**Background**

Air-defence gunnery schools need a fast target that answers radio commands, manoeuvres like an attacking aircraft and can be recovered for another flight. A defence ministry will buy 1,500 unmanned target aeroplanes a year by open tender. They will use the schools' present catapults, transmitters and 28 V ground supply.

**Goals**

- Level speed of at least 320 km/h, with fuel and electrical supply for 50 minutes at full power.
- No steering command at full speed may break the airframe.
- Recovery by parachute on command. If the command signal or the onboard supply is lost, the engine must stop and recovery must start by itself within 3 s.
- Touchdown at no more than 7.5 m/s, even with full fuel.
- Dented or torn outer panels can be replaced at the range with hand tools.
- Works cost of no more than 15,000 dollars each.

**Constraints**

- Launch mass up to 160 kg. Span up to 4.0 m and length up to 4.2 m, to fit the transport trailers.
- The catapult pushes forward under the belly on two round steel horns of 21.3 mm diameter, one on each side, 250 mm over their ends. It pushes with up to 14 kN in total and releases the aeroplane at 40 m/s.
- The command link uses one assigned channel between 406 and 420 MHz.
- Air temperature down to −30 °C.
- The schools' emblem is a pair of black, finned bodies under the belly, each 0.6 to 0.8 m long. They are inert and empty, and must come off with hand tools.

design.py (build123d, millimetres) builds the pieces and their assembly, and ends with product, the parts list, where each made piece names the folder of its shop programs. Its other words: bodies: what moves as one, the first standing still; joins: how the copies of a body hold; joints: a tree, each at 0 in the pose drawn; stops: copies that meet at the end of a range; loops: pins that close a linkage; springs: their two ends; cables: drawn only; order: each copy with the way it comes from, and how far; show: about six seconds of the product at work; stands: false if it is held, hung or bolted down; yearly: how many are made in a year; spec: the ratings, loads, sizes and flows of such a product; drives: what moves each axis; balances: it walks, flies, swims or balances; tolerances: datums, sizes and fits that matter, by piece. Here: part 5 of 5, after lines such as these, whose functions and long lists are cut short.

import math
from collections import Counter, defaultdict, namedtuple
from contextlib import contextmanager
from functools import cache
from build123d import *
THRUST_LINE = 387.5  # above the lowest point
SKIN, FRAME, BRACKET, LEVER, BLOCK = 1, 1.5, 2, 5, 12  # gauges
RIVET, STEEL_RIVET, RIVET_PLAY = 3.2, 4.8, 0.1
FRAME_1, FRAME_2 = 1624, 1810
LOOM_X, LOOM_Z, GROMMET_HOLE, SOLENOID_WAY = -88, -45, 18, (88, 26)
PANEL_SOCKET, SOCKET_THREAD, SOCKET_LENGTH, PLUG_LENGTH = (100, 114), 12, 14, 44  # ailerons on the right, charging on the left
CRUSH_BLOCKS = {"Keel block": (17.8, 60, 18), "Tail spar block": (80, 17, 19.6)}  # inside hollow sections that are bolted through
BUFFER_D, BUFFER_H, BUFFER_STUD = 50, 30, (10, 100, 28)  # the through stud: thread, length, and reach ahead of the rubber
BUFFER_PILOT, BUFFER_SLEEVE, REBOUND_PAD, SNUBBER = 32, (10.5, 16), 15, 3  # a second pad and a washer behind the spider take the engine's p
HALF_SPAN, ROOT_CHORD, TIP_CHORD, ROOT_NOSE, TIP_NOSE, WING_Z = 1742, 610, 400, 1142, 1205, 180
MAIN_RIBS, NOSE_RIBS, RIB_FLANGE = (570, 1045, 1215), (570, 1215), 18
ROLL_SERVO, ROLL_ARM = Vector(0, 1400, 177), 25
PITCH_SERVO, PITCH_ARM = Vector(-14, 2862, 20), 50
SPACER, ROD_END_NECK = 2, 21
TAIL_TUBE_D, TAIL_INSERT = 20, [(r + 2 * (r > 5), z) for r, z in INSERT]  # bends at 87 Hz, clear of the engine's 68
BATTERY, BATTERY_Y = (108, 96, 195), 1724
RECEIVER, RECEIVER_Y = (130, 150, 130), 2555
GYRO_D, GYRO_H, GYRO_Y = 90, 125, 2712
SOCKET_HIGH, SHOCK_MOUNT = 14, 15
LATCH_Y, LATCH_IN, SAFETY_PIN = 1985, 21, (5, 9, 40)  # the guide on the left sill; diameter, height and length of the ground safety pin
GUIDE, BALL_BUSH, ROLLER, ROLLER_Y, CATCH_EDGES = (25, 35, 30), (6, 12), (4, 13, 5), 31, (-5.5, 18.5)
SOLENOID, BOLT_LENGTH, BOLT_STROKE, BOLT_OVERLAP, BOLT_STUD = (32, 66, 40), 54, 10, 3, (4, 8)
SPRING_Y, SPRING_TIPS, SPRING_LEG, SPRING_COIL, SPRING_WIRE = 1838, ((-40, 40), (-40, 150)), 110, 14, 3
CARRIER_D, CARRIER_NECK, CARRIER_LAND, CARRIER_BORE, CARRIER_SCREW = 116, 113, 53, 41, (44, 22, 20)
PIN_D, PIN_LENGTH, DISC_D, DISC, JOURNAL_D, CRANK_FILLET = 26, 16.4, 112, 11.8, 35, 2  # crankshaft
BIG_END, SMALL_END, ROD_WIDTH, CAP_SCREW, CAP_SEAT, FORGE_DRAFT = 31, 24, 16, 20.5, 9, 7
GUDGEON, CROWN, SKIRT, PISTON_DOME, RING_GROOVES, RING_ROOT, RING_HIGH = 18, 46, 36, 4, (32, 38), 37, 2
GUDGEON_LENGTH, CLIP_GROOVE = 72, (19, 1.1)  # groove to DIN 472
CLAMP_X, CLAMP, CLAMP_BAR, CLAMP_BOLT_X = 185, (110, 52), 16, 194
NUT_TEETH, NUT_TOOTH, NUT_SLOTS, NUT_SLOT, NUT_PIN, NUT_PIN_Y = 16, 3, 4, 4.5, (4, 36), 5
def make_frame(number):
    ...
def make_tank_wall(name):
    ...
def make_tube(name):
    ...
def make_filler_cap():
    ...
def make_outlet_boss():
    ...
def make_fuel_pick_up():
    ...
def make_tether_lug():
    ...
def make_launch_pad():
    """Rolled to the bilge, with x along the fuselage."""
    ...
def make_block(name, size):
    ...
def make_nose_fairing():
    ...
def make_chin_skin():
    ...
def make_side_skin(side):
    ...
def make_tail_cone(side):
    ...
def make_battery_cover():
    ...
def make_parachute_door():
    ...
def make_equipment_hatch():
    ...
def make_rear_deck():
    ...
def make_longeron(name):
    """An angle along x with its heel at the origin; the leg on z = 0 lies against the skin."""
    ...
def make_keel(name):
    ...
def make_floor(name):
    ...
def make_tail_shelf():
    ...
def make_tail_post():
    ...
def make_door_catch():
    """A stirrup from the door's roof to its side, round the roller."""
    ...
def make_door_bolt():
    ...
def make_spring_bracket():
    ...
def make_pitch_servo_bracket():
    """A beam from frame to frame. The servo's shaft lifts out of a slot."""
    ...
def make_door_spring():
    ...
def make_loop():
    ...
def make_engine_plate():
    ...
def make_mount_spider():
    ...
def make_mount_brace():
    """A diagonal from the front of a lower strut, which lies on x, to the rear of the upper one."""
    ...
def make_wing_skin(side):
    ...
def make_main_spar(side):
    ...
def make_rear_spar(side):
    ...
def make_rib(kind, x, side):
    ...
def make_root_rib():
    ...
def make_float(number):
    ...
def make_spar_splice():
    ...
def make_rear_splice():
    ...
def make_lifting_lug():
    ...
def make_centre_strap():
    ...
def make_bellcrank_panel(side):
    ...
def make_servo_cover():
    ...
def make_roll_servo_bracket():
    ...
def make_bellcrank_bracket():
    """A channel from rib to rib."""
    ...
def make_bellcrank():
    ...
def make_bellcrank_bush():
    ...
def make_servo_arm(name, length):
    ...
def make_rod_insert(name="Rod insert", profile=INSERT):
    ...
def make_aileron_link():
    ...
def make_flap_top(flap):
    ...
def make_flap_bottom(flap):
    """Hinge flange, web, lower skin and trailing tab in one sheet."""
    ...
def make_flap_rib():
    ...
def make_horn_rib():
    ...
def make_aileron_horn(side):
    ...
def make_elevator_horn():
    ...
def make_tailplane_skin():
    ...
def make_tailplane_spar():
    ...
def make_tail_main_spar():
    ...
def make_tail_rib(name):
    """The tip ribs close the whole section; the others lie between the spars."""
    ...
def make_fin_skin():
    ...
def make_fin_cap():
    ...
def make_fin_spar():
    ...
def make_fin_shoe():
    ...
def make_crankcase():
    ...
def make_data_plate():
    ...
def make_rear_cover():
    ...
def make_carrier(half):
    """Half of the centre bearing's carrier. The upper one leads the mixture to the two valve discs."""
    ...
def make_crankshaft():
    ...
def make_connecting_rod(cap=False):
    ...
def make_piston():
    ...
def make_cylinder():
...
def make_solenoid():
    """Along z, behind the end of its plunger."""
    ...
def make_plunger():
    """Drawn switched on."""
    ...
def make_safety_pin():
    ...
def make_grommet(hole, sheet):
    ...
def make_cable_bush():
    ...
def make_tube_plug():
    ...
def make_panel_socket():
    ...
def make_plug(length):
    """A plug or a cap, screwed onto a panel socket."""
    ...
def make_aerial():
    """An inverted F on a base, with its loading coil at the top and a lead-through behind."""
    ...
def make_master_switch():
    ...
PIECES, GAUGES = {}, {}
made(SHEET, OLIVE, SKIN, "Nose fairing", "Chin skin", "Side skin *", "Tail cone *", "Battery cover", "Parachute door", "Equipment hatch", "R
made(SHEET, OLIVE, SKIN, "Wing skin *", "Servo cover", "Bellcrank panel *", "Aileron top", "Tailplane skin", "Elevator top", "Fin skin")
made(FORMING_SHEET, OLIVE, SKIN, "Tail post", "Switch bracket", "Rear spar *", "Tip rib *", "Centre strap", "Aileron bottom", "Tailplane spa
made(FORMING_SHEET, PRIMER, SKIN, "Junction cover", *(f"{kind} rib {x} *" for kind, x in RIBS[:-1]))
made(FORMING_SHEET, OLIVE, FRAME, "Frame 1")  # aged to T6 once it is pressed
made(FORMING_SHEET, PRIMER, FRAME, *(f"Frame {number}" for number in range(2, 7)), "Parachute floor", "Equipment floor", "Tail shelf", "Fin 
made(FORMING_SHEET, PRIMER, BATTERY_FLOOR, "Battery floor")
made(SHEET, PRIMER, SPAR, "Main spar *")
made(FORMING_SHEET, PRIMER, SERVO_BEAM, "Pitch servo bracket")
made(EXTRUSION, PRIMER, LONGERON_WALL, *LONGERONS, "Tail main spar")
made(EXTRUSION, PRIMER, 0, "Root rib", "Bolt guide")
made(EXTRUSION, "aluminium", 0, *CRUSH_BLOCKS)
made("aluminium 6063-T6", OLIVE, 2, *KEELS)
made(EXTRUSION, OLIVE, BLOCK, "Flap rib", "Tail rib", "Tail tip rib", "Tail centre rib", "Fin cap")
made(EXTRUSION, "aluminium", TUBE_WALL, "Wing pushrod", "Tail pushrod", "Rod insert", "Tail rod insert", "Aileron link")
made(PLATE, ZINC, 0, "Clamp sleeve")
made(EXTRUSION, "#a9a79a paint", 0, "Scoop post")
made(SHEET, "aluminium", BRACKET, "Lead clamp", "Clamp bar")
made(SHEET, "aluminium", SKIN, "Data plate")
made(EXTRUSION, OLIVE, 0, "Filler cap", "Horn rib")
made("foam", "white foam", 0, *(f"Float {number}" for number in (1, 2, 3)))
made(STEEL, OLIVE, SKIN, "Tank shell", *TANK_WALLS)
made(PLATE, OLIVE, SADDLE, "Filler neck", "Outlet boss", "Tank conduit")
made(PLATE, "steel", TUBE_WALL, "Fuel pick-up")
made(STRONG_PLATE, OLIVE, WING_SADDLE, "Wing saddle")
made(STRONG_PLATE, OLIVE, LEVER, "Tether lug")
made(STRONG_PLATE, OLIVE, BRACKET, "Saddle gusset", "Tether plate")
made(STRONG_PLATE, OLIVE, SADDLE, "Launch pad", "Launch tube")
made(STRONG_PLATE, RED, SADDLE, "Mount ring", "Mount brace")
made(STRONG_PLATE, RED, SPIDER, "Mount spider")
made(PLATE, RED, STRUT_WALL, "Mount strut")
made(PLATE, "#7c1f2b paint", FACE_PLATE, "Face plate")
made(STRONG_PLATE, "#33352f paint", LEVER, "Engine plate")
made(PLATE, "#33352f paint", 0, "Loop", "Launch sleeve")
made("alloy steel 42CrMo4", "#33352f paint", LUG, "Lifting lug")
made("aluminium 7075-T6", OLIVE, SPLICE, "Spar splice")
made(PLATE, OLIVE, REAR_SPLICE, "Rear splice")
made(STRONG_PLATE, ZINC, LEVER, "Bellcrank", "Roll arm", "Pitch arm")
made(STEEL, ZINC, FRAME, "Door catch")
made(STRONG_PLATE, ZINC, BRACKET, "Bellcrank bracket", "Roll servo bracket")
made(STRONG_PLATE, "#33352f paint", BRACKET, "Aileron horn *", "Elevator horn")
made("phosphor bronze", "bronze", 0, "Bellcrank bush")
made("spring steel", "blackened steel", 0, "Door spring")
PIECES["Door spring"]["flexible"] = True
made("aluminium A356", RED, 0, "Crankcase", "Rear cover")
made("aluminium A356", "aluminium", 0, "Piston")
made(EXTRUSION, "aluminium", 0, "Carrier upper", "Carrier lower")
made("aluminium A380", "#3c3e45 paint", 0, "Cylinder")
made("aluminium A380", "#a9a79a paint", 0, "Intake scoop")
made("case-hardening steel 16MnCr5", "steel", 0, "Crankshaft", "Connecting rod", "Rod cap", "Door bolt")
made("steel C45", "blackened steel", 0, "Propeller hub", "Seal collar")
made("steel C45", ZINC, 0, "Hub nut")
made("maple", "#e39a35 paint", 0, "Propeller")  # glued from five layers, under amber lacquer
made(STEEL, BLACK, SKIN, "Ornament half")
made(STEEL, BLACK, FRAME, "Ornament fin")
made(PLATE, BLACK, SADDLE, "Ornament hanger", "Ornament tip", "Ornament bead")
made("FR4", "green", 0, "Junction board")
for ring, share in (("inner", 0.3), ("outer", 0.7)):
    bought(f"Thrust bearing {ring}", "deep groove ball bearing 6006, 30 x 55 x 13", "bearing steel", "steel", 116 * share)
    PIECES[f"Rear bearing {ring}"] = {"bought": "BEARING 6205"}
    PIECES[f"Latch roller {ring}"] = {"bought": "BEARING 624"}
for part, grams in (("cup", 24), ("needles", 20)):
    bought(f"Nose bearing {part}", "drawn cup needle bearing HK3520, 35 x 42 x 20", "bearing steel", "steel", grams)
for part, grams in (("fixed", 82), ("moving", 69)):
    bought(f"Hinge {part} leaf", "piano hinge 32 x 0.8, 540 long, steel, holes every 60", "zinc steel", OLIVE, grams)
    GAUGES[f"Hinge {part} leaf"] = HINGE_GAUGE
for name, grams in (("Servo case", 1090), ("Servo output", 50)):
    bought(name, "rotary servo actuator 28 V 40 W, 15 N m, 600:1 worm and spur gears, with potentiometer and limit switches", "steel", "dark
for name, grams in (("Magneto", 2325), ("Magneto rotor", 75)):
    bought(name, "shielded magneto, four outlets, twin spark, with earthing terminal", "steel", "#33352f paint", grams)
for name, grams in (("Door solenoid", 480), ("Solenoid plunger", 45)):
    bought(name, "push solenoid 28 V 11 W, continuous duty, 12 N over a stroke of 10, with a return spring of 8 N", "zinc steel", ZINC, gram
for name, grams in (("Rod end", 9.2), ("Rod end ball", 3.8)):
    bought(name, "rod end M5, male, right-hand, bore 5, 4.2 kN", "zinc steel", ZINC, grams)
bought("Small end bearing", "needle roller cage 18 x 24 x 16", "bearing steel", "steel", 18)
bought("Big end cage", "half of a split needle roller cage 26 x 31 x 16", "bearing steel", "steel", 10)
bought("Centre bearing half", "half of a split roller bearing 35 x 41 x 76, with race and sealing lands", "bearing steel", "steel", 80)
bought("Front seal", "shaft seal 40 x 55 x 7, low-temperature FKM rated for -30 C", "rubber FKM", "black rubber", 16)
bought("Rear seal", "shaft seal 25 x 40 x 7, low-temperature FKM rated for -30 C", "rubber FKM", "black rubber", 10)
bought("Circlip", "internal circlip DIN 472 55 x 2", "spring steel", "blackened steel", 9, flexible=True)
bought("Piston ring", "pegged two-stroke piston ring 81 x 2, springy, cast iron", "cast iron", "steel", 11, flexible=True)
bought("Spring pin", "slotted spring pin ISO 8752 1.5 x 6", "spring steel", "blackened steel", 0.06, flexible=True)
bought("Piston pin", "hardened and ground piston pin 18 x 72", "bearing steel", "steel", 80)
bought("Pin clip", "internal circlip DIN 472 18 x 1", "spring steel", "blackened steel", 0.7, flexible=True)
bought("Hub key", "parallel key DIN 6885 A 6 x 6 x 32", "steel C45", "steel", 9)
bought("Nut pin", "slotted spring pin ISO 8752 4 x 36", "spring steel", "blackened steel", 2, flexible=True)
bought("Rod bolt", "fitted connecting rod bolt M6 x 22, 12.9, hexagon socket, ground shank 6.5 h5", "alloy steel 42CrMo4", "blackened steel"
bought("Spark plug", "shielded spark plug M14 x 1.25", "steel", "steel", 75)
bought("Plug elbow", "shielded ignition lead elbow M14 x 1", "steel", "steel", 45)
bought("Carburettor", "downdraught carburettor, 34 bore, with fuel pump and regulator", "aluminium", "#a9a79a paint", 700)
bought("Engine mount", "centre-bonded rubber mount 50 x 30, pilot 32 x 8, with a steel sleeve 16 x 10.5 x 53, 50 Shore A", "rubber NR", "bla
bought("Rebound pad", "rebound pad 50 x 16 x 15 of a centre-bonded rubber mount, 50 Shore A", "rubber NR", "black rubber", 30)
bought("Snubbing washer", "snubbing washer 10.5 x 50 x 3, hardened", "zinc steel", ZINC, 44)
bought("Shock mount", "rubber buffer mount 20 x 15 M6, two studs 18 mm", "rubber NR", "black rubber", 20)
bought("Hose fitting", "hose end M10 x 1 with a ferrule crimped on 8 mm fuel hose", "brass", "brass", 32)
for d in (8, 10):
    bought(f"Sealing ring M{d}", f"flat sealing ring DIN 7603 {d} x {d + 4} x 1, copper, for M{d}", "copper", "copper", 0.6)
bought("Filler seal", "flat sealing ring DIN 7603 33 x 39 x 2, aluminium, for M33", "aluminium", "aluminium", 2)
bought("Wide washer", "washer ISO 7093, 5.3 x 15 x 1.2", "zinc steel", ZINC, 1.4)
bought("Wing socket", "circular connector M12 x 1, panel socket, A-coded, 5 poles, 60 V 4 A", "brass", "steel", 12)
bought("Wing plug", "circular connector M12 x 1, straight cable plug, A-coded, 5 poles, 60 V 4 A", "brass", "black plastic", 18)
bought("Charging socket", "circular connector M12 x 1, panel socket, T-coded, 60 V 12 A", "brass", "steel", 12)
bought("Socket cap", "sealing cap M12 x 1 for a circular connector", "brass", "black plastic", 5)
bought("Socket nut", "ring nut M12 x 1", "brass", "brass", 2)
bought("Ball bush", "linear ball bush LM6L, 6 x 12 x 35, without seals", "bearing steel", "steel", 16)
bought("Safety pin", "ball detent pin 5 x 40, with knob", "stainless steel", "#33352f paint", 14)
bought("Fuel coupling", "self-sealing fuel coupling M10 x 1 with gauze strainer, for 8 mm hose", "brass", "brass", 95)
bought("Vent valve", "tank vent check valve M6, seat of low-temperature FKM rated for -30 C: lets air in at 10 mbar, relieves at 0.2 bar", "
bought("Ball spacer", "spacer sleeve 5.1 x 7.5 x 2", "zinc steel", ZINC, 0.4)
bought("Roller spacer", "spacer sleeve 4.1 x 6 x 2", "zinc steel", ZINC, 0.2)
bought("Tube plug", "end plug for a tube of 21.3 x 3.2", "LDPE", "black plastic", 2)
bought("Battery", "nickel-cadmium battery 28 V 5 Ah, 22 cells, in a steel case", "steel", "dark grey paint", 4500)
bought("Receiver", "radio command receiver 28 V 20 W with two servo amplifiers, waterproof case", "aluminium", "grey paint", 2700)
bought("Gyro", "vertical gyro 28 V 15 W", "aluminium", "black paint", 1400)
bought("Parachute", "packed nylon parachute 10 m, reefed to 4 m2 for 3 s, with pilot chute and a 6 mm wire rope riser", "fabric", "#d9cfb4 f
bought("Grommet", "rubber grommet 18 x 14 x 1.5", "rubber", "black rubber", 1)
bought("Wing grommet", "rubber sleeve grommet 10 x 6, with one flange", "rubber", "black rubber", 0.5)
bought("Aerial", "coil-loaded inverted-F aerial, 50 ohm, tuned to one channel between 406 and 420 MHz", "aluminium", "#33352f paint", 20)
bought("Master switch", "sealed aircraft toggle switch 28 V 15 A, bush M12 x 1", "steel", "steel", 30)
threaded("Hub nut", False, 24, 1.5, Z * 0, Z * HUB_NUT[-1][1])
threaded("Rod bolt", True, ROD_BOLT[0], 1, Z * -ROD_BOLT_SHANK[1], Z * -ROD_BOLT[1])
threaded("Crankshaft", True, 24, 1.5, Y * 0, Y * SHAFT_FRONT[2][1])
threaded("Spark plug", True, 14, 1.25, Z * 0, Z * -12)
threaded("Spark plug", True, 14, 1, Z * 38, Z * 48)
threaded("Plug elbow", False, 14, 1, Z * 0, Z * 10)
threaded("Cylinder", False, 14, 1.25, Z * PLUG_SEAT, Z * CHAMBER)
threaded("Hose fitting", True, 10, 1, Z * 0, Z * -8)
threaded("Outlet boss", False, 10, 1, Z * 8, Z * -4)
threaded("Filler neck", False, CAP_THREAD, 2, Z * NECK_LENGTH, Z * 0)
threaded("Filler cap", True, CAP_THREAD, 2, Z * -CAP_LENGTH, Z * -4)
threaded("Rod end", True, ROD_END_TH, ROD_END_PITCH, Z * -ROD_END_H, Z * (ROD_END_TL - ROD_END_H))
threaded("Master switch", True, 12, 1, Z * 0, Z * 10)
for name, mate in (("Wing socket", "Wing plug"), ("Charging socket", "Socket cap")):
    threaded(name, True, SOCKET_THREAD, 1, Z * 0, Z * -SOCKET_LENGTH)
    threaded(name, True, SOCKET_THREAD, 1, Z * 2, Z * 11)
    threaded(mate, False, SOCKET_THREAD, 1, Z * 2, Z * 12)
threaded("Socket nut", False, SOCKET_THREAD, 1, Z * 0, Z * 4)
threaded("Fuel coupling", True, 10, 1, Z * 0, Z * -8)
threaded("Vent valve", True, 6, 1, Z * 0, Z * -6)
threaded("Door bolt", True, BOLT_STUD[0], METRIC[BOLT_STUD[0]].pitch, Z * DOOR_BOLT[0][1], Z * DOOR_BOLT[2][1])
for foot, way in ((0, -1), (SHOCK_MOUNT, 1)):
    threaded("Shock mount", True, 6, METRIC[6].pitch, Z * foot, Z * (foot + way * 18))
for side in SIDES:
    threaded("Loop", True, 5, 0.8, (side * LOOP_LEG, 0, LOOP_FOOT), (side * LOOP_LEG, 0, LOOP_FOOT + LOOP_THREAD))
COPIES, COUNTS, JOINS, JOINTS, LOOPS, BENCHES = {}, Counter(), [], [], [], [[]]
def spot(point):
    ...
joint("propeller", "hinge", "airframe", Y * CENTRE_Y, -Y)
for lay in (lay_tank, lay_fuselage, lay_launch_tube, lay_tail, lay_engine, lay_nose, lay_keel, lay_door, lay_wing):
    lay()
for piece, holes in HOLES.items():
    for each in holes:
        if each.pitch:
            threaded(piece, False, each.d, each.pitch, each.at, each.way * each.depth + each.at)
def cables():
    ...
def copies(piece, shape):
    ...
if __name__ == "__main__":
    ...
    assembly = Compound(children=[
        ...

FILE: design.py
        *copies("Tether lug", make_tether_lug()),  # Tether lug
        *copies("Firewall", make_tank_wall("Firewall")),  # Firewall
        *copies("Tank end", make_tank_wall("Tank end")),  # Tank end
        *copies("Tank conduit", make_tube("Tank conduit")),  # Tank conduit
        *copies("Outlet boss", make_outlet_boss()),  # Outlet boss
        *copies("Fuel pick-up", make_fuel_pick_up()),  # Fuel pick-up
        *copies("Filler cap", make_filler_cap()),  # Filler cap
        *copies("Mount ring", make_tank_wall("Mount ring")),  # Mount ring
        *copies("Mount strut", make_tube("Mount strut")),  # Mount strut
        *copies("Mount spider", make_mount_spider()),  # Mount spider
        *copies("Mount brace", make_mount_brace()),  # Mount brace
        *copies("Side skin right", make_side_skin(-1)),  # Side skin right
        *copies("Hatch sill", make_longeron("Hatch sill")),  # Hatch sill
        *copies("Deck longeron", make_longeron("Deck longeron")),  # Deck longeron
        *copies("Bay stringer", make_longeron("Bay stringer")),  # Bay stringer
        *copies("Equipment stringer", make_longeron("Equipment stringer")),  # Equipment stringer
        *copies("Tail stringer", make_longeron("Tail stringer")),  # Tail stringer
        *copies("Door sill", make_longeron("Door sill")),  # Door sill
        *copies("Bolt guide", make_block("Bolt guide", GUIDE)),  # Bolt guide
        *copies("Door bolt", make_door_bolt()),  # Door bolt
        *copies("Switch bracket", make_switch_bracket()),  # Switch bracket
        *copies("Frame 1", make_frame(1)),  # Frame 1
        *copies("Loop", make_loop()),  # Loop
        *copies("Battery floor", make_floor("Battery floor")),  # Battery floor
        *copies("Frame 2", make_frame(2)),  # Frame 2
        *copies("Parachute floor", make_floor("Parachute floor")),  # Parachute floor
        *copies("Parachute floor longeron", make_longeron("Parachute floor longeron")),  # Parachute floor longeron
        *copies("Frame 3", make_frame(3)),  # Frame 3
        *copies("Equipment floor", make_floor("Equipment floor")),  # Equipment floor
        *copies("Equipment floor longeron", make_longeron("Equipment floor longeron")),  # Equipment floor longeron
        *copies("Frame 4", make_frame(4)),  # Frame 4
        *copies("Junction board", make_junction_board()),  # Junction board
        *copies("Junction cover", make_junction_cover()),  # Junction cover
        *copies("Pitch servo bracket", make_pitch_servo_bracket()),  # Pitch servo bracket
        *copies("Frame 5", make_frame(5)),  # Frame 5
        *copies("Pitch arm", make_servo_arm("Pitch arm", PITCH_ARM)),  # Pitch arm
        *copies("Tail cone right", make_tail_cone(-1)),  # Tail cone right
        *copies("Frame 6", make_frame(6)),  # Frame 6
        *copies("Fin spar", make_fin_spar()),  # Fin spar
        *copies("Tail shelf", make_tail_shelf()),  # Tail shelf
        *copies("Tail pushrod", make_tube("Tail pushrod")),  # Tail pushrod
        *copies("Rod insert", make_rod_insert()),  # Rod insert
        *copies("Tail rod insert", make_rod_insert("Tail rod insert", TAIL_INSERT)),  # Tail rod insert
        *copies("Tail post", make_tail_post()),  # Tail post
        *copies("Side skin left", make_side_skin(1)),  # Side skin left
        *copies("Tail cone left", make_tail_cone(1)),  # Tail cone left
        *copies("Rear deck", make_rear_deck()),  # Rear deck
        *copies("Equipment hatch", make_equipment_hatch()),  # Equipment hatch
        *copies("Battery cover", make_battery_cover()),  # Battery cover
        *copies("Launch pad", make_launch_pad()),  # Launch pad
        *copies("Launch tube", make_tube("Launch tube")),  # Launch tube
        *copies("Tailplane skin", make_tailplane_skin()),  # Tailplane skin
        *copies("Tail main spar", make_tail_main_spar()),  # Tail main spar
        *copies("Tail spar block", make_block("Tail spar block", CRUSH_BLOCKS["Tail spar block"])),  # Tail spar block
        *copies("Tail centre rib", make_tail_rib("Tail centre rib")),  # Tail centre rib
        *copies("Tail rib", make_tail_rib("Tail rib")),  # Tail rib
        *copies("Tail tip rib", make_tail_rib("Tail tip rib")),  # Tail tip rib
        *copies("Tailplane spar", make_tailplane_spar()),  # Tailplane spar
        *copies("Elevator bottom", make_flap_bottom("Elevator")),  # Elevator bottom
        *copies("Flap rib", make_flap_rib()),  # Flap rib
        *copies("Horn rib", make_horn_rib()),  # Horn rib
        *copies("Elevator top", make_flap_top("Elevator")),  # Elevator top
        *copies("Elevator horn", make_elevator_horn()),  # Elevator horn
        *copies("Fin shoe", make_fin_shoe()),  # Fin shoe
        *copies("Fin skin", make_fin_skin()),  # Fin skin
        *copies("Fin cap", make_fin_cap()),  # Fin cap
        *copies("Crankcase", make_crankcase()),  # Crankcase
        *copies("Crankshaft", make_crankshaft()),  # Crankshaft
        *copies("Carrier upper", make_carrier("upper")),  # Carrier upper
        *copies("Carrier lower", make_carrier("lower")),  # Carrier lower
        *copies("Seal collar", make_seal_collar()),  # Seal collar
        *copies("Rear cover", make_rear_cover()),  # Rear cover
        *copies("Engine plate", make_engine_plate()),  # Engine plate
        *copies("Data plate", make_data_plate()),  # Data plate
        *copies("Rod cap", make_connecting_rod(cap=True)),  # Rod cap
        *copies("Connecting rod", make_connecting_rod()),  # Connecting rod
        *copies("Piston", make_piston()),  # Piston
        *copies("Cylinder", make_cylinder()),  # Cylinder
        *copies("Lead clamp", make_lead_clamp("Lead clamp", CLAMP[0])),  # Lead clamp
        *copies("Clamp bar", make_lead_clamp("Clamp bar", CLAMP_BAR)),  # Clamp bar
        *copies("Clamp sleeve", make_tube("Clamp sleeve")),  # Clamp sleeve
        *copies("Intake scoop", make_intake_scoop()),  # Intake scoop
        *copies("Scoop post", make_scoop_post()),  # Scoop post
        *copies("Propeller hub", make_propeller_hub()),  # Propeller hub
        *copies("Propeller", make_propeller()),  # Propeller
        *copies("Face plate", make_face_plate()),  # Face plate
        *copies("Hub nut", make_hub_nut()),  # Hub nut
        *copies("Chin skin", make_chin_skin()),  # Chin skin
        *copies("Nose longeron", make_longeron("Nose longeron")),  # Nose longeron
        *copies("Nose fairing", make_nose_fairing()),  # Nose fairing
        *copies("Keel front", make_keel("Keel front")),  # Keel front
        *copies("Keel block", make_block("Keel block", CRUSH_BLOCKS["Keel block"])),  # Keel block
        *copies("Keel middle", make_keel("Keel middle")),  # Keel middle
        *copies("Keel rear", make_keel("Keel rear")),  # Keel rear
        *copies("Keel tail", make_keel("Keel tail")),  # Keel tail
        *copies("Launch sleeve", make_tube("Launch sleeve")),  # Launch sleeve
        *copies("Ornament half", make_ornament_half()),  # Ornament half
        *copies("Ornament tip", make_ornament_tip()),  # Ornament tip
        *copies("Ornament hanger", make_ornament_hanger()),  # Ornament hanger
        *copies("Ornament bead", make_ornament_bead()),  # Ornament bead
        *copies("Ornament fin", make_ornament_fin()),  # Ornament fin
        *copies("Door spring", make_door_spring()),  # Door spring
        *copies("Parachute door", make_parachute_door()),  # Parachute door
        *copies("Spring bracket", make_spring_bracket()),  # Spring bracket
        *copies("Door catch", make_door_catch()),  # Door catch
        *copies("Spar splice", make_spar_splice()),  # Spar splice
        *copies("Lifting lug", make_lifting_lug()),  # Lifting lug
        *copies("Main spar left", make_main_spar(1)),  # Main spar left
        *copies("Main spar right", make_main_spar(-1)),  # Main spar right
        *copies("Roll servo bracket", make_roll_servo_bracket()),  # Roll servo bracket
        *copies("Roll arm", make_servo_arm("Roll arm", ROLL_ARM)),  # Roll arm
        *copies("Root rib", make_root_rib()),  # Root rib
        *copies("Nose rib 570 left", make_rib("Nose", NOSE_RIBS[0], 1)),  # Nose rib 570 left
        *copies("Main rib 570 left", make_rib("Main", MAIN_RIBS[0], 1)),  # Main rib 570 left
        *copies("Main rib 1045 left", make_rib("Main", MAIN_RIBS[1], 1)),  # Main rib 1045 left
        *copies("Nose rib 1215 left", make_rib("Nose", NOSE_RIBS[1], 1)),  # Nose rib 1215 left
        *copies("Bellcrank bracket", make_bellcrank_bracket()),  # Bellcrank bracket
        *copies("Main rib 1215 left", make_rib("Main", MAIN_RIBS[2], 1)),  # Main rib 1215 left
        *copies("Float 1", make_float(1)),  # Float 1
        *copies("Float 2", make_float(2)),  # Float 2
        *copies("Float 3", make_float(3)),  # Float 3
        *copies("Nose rib 570 right", make_rib("Nose", NOSE_RIBS[0], -1)),  # Nose rib 570 right
        *copies("Main rib 570 right", make_rib("Main", MAIN_RIBS[0], -1)),  # Main rib 570 right
        *copies("Main rib 1045 right", make_rib("Main", MAIN_RIBS[1], -1)),  # Main rib 1045 right
        *copies("Nose rib 1215 right", make_rib("Nose", NOSE_RIBS[1], -1)),  # Nose rib 1215 right

        *copies("Main rib 1215 right", make_rib("Main", MAIN_RIBS[2], -1)),  # Main rib 1215 right
        *copies("Bellcrank bush", make_bellcrank_bush()),  # Bellcrank bush
        *copies("Bellcrank", make_bellcrank()),  # Bellcrank
        *copies("Wing pushrod", make_tube("Wing pushrod")),  # Wing pushrod
        *copies("Rear splice", make_rear_splice()),  # Rear splice
        *copies("Rear spar left", make_rear_spar(1)),  # Rear spar left
        *copies("Rear spar right", make_rear_spar(-1)),  # Rear spar right
        *copies("Wing skin left", make_wing_skin(1)),  # Wing skin left
        *copies("Tip rib left", make_rib("Tip", HALF_SPAN - RIB_FLANGE, 1)),  # Tip rib left
        *copies("Aileron bottom", make_flap_bottom("Aileron")),  # Aileron bottom
        *copies("Aileron top", make_flap_top("Aileron")),  # Aileron top
        *copies("Aileron horn left", make_aileron_horn(1)),  # Aileron horn left
        *copies("Aileron link", make_aileron_link()),  # Aileron link
        *copies("Bellcrank panel left", make_bellcrank_panel(1)),  # Bellcrank panel left
        *copies("Wing skin right", make_wing_skin(-1)),  # Wing skin right
        *copies("Tip rib right", make_rib("Tip", HALF_SPAN - RIB_FLANGE, -1)),  # Tip rib right
        *copies("Aileron horn right", make_aileron_horn(-1)),  # Aileron horn right
        *copies("Bellcrank panel right", make_bellcrank_panel(-1)),  # Bellcrank panel right
        *copies("Centre strap", make_centre_strap()),  # Centre strap
        *copies("Servo cover", make_servo_cover()),  # Servo cover
        *copies("Sealing ring M10", make_ring(10.2, 14, 1)),  # Sealing ring M10
        *copies("Hose fitting", make_hose_fitting()),  # Hose fitting
        *copies("Fuel coupling", make_fuel_coupling()),  # Fuel coupling
        *copies("Filler seal", make_ring(33.3, 39, 2)),  # Filler seal
        *copies("Vent valve", make_vent_valve()),  # Vent valve
        *copies("Engine mount", make_engine_mount()),  # Engine mount
        *copies("Rebound pad", make_ring(BUFFER_SLEEVE[1], BUFFER_D, REBOUND_PAD)),  # Rebound pad
        *copies("Snubbing washer", make_ring(BUFFER_SLEEVE[0], BUFFER_D, SNUBBER)),  # Snubbing washer
        *copies("Master switch", make_master_switch()),  # Master switch
        *copies("Aerial", make_aerial()),  # Aerial
        *copies("Wing socket", make_panel_socket()),  # Wing socket
        *copies("Wing plug", make_plug(PLUG_LENGTH)),  # Wing plug
        *copies("Charging socket", make_panel_socket()),  # Charging socket
        *copies("Socket cap", make_plug(18)),  # Socket cap
        *copies("Socket nut", make_ring(SOCKET_THREAD, 16, 4)),  # Socket nut
        *copies("Grommet", make_grommet(GROMMET_HOLE, FRAME)),  # Grommet
        *copies("Battery", make_case("Battery", BATTERY, (138, BATTERY[1]))),  # Battery
        *copies("Gyro", make_case("Gyro", (GYRO_D, GYRO_H), (120, 92))),  # Gyro
        *copies("Shock mount", make_buffer(20, SHOCK_MOUNT, 6, 18)),  # Shock mount
        *copies("Receiver", make_case("Receiver", RECEIVER, (RECEIVER[0], 198))),  # Receiver
        *copies("Servo case", make_servo_case()),  # Servo case
        *copies("Servo output", make_servo_output()),  # Servo output
        *copies("Wide washer", make_ring(5.3, 15, 1.2)),  # Wide washer
        *copies("Rod end", make_rod_end_body()),  # Rod end
        *copies("Rod end ball", make_rod_end_ball()),  # Rod end ball
        *copies("Door solenoid", make_solenoid()),  # Door solenoid
        *copies("Solenoid plunger", make_plunger()),  # Solenoid plunger
        *copies("Ball bush", make_ring(BALL_BUSH[0] + 0.03, BALL_BUSH[1] - 0.025, GUIDE[1])),  # Ball bush
        *copies("Latch roller outer", make_ring(7.6, *ROLLER[1:])),  # Latch roller outer
        *copies("Latch roller inner", make_ring(ROLLER[0], 7.4, ROLLER[2])),  # Latch roller inner
        *copies("Safety pin", make_safety_pin()),  # Safety pin
        *copies("Hinge fixed leaf", make_hinge_leaf(False)),  # Hinge fixed leaf
        *copies("Hinge moving leaf", make_hinge_leaf(True)),  # Hinge moving leaf
        *copies("Centre bearing half", make_half_cage(JOURNAL_D, CARRIER_BORE, 76, CRANK_FILLET)),  # Centre bearing half
        *copies("Sealing ring M8", make_ring(8.2, 12, 1)),  # Sealing ring M8
        *copies("Nose bearing cup", make_needle_bearing_cup()),  # Nose bearing cup
        *copies("Nose bearing needles", make_needle_bearing_needles()),  # Nose bearing needles
        *copies("Thrust bearing outer", make_ring(38.2, 55, 13)),  # Thrust bearing outer
        *copies("Thrust bearing inner", make_ring(30, 38, 13)),  # Thrust bearing inner
        *copies("Circlip", make_split_ring(48, 58, 2, 10)),  # Circlip
        *copies("Front seal", make_ring(40, 55, 7)),  # Front seal
        *copies("Rear bearing outer", make_ring(33.8, 52, 15)),  # Rear bearing outer
        *copies("Rear bearing inner", make_ring(25, 33.6, 15)),  # Rear bearing inner
        *copies("Rear seal", make_ring(25, 40, 7)),  # Rear seal
        *copies("Magneto", make_magneto()),  # Magneto
        *copies("Magneto rotor", make_magneto_rotor()),  # Magneto rotor
        *copies("Big end cage", make_half_cage(PIN_D, BIG_END, ROD_WIDTH, CRANK_FILLET)),  # Big end cage
        *copies("Rod bolt", make_rod_bolt()),  # Rod bolt
        *copies("Small end bearing", make_ring(GUDGEON + 0.03, SMALL_END, ROD_WIDTH)),  # Small end bearing
        *copies("Spring pin", make_split_ring(1.1, 1.7, 6, 0.7)),  # Spring pin
        *copies("Piston ring", make_piston_ring()),  # Piston ring
        *copies("Pin clip", make_split_ring(15, CLIP_GROOVE[0], 1, 4)),  # Pin clip
        *copies("Piston pin", make_ring(12, GUDGEON - 0.01, GUDGEON_LENGTH)),  # Piston pin
        *copies("Spark plug", make_spark_plug()),  # Spark plug
        *copies("Plug elbow", make_plug_elbow()),  # Plug elbow
        *copies("Carburettor", make_carburettor()),  # Carburettor
        *copies("Hub key", make_hub_key()),  # Hub key
        *copies("Nut pin", make_split_ring(2.6, NUT_PIN[0] + 0.1, NUT_PIN[1], 0.8)),  # Nut pin
        *copies("Parachute", make_parachute()),  # Parachute
        *copies("Ball spacer", make_ring(5.1, 7.5, SPACER)),  # Ball spacer
        *copies("Roller spacer", make_ring(4.1, 6, SPACER)),  # Roller spacer
        *copies("Tube plug", make_tube_plug()),  # Tube plug
        *copies("Wing grommet", make_cable_bush()),  # Wing grommet
        *copies("Bolt M4x10", make_standard("ISO4017 M4x10")),  # Bolt M4x10
        *copies("Bolt M4x35", make_standard("ISO4017 M4x35")),  # Bolt M4x35
        *copies("Bolt M5x30", make_standard("ISO4017 M5x30")),  # Bolt M5x30
        *copies("Bolt M6x12", make_standard("ISO4017 M6x12")),  # Bolt M6x12
        *copies("Bolt M6x35", make_standard("ISO4017 M6x35")),  # Bolt M6x35
        *copies("Bolt M6x40", make_standard("ISO4017 M6x40")),  # Bolt M6x40
        *copies("Bolt M6x100", make_standard("ISO4017 M6x100")),  # Bolt M6x100
        *copies("Bolt M8x10", make_standard("ISO4017 M8x10")),  # Bolt M8x10
        *copies("Bolt M8x20", make_standard("ISO4017 M8x20")),  # Bolt M8x20
        *copies("Bolt M8x35", make_standard("ISO4017 M8x35")),  # Bolt M8x35
        *copies("Bolt M8x40", make_standard("ISO4017 M8x40")),  # Bolt M8x40
        *copies("Bolt M8x100", make_standard("ISO4017 M8x100")),  # Bolt M8x100
        *copies("Cap screw M5x10", make_standard("ISO4762 M5x10")),  # Cap screw M5x10
        *copies("Cap screw M5x12", make_standard("ISO4762 M5x12")),  # Cap screw M5x12
        *copies("Cap screw M5x16", make_standard("ISO4762 M5x16")),  # Cap screw M5x16
        *copies("Cap screw M5x25", make_standard("ISO4762 M5x25")),  # Cap screw M5x25
        *copies("Cap screw M6x12", make_standard("ISO4762 M6x12")),  # Cap screw M6x12
        *copies("Cap screw M6x16", make_standard("ISO4762 M6x16")),  # Cap screw M6x16
        *copies("Cap screw M6x25", make_standard("ISO4762 M6x25")),  # Cap screw M6x25
        *copies("Cap screw M6x30", make_standard("ISO4762 M6x30")),  # Cap screw M6x30
        *copies("Cap screw M6x35", make_standard("ISO4762 M6x35")),  # Cap screw M6x35
        *copies("Clinch nut M4", make_standard("CLINCH M4")),  # Clinch nut M4
        *copies("Clinch nut M5", make_standard("CLINCH M5")),  # Clinch nut M5
        *copies("Clinch nut M6", make_standard("CLINCH M6")),  # Clinch nut M6
        *copies("Dowel 6x40", make_standard("ISO2338 6x40")),  # Dowel 6x40
        *copies("Lock nut M4", make_standard("ISO10511 M4")),  # Lock nut M4
        *copies("Lock nut M5", make_standard("ISO10511 M5")),  # Lock nut M5
        *copies("Lock nut M6", make_standard("ISO10511 M6")),  # Lock nut M6
        *copies("Lock nut M10", make_standard("ISO10511 M10")),  # Lock nut M10
        *copies("Nut M6", make_standard("ISO4032 M6")),  # Nut M6
        *copies("Nut M8", make_standard("ISO4032 M8")),  # Nut M8
        *copies("Nut M12", make_standard("ISO4032 M12")),  # Nut M12
        *copies("O ring 140x2", make_standard("ORING 140x2")),  # O ring 140x2
        *copies("Pan screw M3x6", make_standard("ISO7045 M3x6")),  # Pan screw M3x6
        *copies("Pan screw M4x8", make_standard("ISO7045 M4x8")),  # Pan screw M4x8
        *copies("Pan screw M4x10", make_standard("ISO7045 M4x10")),  # Pan screw M4x10
        *copies("Pan screw M4x16", make_standard("ISO7045 M4x16")),  # Pan screw M4x16
        *copies("Rivet 1.9", make_blind_rivet(1.9)),  # Rivet 1.9
        *copies("Rivet 2.1", make_blind_rivet(2.1)),  # Rivet 2.1
        *copies("Rivet 2.6", make_blind_rivet(2.6)),  # Rivet 2.6
        *copies("Rivet 3.0", make_blind_rivet(3.0)),  # Rivet 3.0
        *copies("Rivet 3.1", make_blind_rivet(3.1)),  # Rivet 3.1
        *copies("Rivet 3.6", make_blind_rivet(3.6)),  # Rivet 3.6
        *copies("Rivet 4.0", make_blind_rivet(4.0)),  # Rivet 4.0
        *copies("Rivet 4.1", make_blind_rivet(4.1)),  # Rivet 4.1
        *copies("Rivet 4.2", make_blind_rivet(4.2)),  # Rivet 4.2
        *copies("Rivet 4.6", make_blind_rivet(4.6)),  # Rivet 4.6
        *copies("Rivet 4.7", make_blind_rivet(4.7)),  # Rivet 4.7
        *copies("Rivet 5.2", make_blind_rivet(5.2)),  # Rivet 5.2
        *copies("Rivet 5.7", make_blind_rivet(5.7)),  # Rivet 5.7
        *copies("Solid rivet 3.2x16", make_standard("RIVET 3.2x16")),  # Solid rivet 3.2x16
        *copies("Solid rivet 3.2x20", make_standard("RIVET 3.2x20")),  # Solid rivet 3.2x20
        *copies("Standoff M3x8", make_standard("STANDOFF M3x8")),  # Standoff M3x8
        *copies("Steel rivet 4.1", make_blind_rivet(4.1, STEEL_RIVET)),  # Steel rivet 4.1
        *copies("Steel rivet 5.2", make_blind_rivet(5.2, STEEL_RIVET)),  # Steel rivet 5.2
        *copies("Steel rivet 5.7", make_blind_rivet(5.7, STEEL_RIVET)),  # Steel rivet 5.7
        *copies("Stud M6x25", make_standard("ROD M6x25")),  # Stud M6x25
        *copies("Stud M8x30", make_standard("ROD M8x30")),  # Stud M8x30
        *copies("Stud M10x100", make_standard("ROD M10x100")),  # Stud M10x100
        *copies("Stud M12x260", make_standard("ROD M12x260")),  # Stud M12x260
        *copies("Tapping screw 4.2x9.5", make_standard("TAPPING 4.2x9.5")),  # Tapping screw 4.2x9.5
        *copies("Thin nut M5", make_standard("ISO4035 M5")),  # Thin nut M5
        *copies("Thin nut M12x1", make_standard("ISO4035 M12x1")),  # Thin nut M12x1
        *copies("Washer M6", make_standard("ISO7089 M6")),  # Washer M6
    ])
    assembly.move(Pos(0, 0, THRUST_LINE))

product = {
    "name": "Radio-commanded gunnery target aeroplane",
    "yearly": 1500,
    "pieces": PIECES,
    "bodies": {body: [name for name, each in COPIES.items() if each.body == body] for body in ["airframe", *(each["name"] for each in JOINTS)]},
    "joins": JOINS,
    "tolerances": {"together": [["Carrier upper", "Carrier lower"]]},
    "joints": sorted(JOINTS, key=lambda each: each["on"] != "airframe"),
    "loops": LOOPS,
    "springs": [{"copy": "Door spring-1", "from": ["airframe", spot((SPRING_TIPS[0][0], FRAME_2, SPRING_TIPS[0][1]))], "to": ["door", spot((SPRING_TIPS[1][0], SPRING_Y + 20, SPRING_TIPS[1][1]))]}],
    "stops": [{"joint": "door", "at": 0, "between": ["Door catch-1", "Door sill-2"]}],
    "drives": [
        {"joint": "propeller", "by": ["Cylinder-1", "Piston-1"], "rated": 126, "peak": 135, "speed": 4100 * 6},
        {"joint": "pitch servo", "by": ["Servo case-1", "Servo output-1"], "rated": 15, "peak": 20, "speed": 45},
        {"joint": "roll servo", "by": ["Servo case-2", "Servo output-2"], "rated": 15, "peak": 20, "speed": 45},
        {"joint": "door bolt", "by": ["Door solenoid-1", "Solenoid plunger-1"], "rated": 8, "peak": 12, "speed": 200},
    ],
    # One rail, 28 V and 5 A, from the battery through the board's 6.3 A fuse and the master switch. Each cable holds both leads.
    #   Receiver: 0.7 A, from the board; its RUN output comes back in the same cable. Two coaxial leads go to the aerials.
    #   Roll and pitch servo: 1.5 A each, from the receiver's two amplifiers; five cores, with the potentiometer's. The roll lead has a plug under the wing.
    #   Gyro: 0.5 A and its pick-offs, from the receiver.
    #   Door solenoid: 0.4 A, from the board's transistor, which RUN holds on.
    #   Engine stop: the same transistor holds a relay open. On command, or with the carrier or the supply lost, it earths the magneto.
    #   Ignition: four shielded leads from the magneto, which needs no supply.
    #   Charging: 0.5 A, from the capped socket under the left wing, through the board's diode and the fuse, with the master switch off.
    "cables": cables(),
    "order": BENCHES[0],
    "show": [
        {"move": {"safety pin": SAFETY_PIN[2] + 5}, "seconds": 0.4},
        {"move": {"propeller": 720, "roll servo": -20, "pitch servo": -18}, "seconds": 1.5, "steady": True},
        {"move": {"propeller": 1440, "roll servo": 6, "pitch servo": -36}, "seconds": 1.5, "steady": True},
        {"move": {"propeller": 1800, "roll servo": 0, "pitch servo": 0}, "seconds": 1},
        {"move": {"door bolt": BOLT_STROKE}, "seconds": 0.4},
        {"move": {"door": 100}, "seconds": 1.6},
    ],
    "balances": True,  # it flies
    "stands": False,
    "spec": {
        "size": [3484, 3730, None],
        "grams": 147000 - 32000,  # launch mass less an estimate of the fuel
        "volts": 28,
        "loads": [{"on": "Lifting lug-1", "newtons": 14000, "way": [0, 1, 0]}, {"on": "Launch tube-1", "newtons": 14000, "way": [0, -1, 0]}],
    },
}
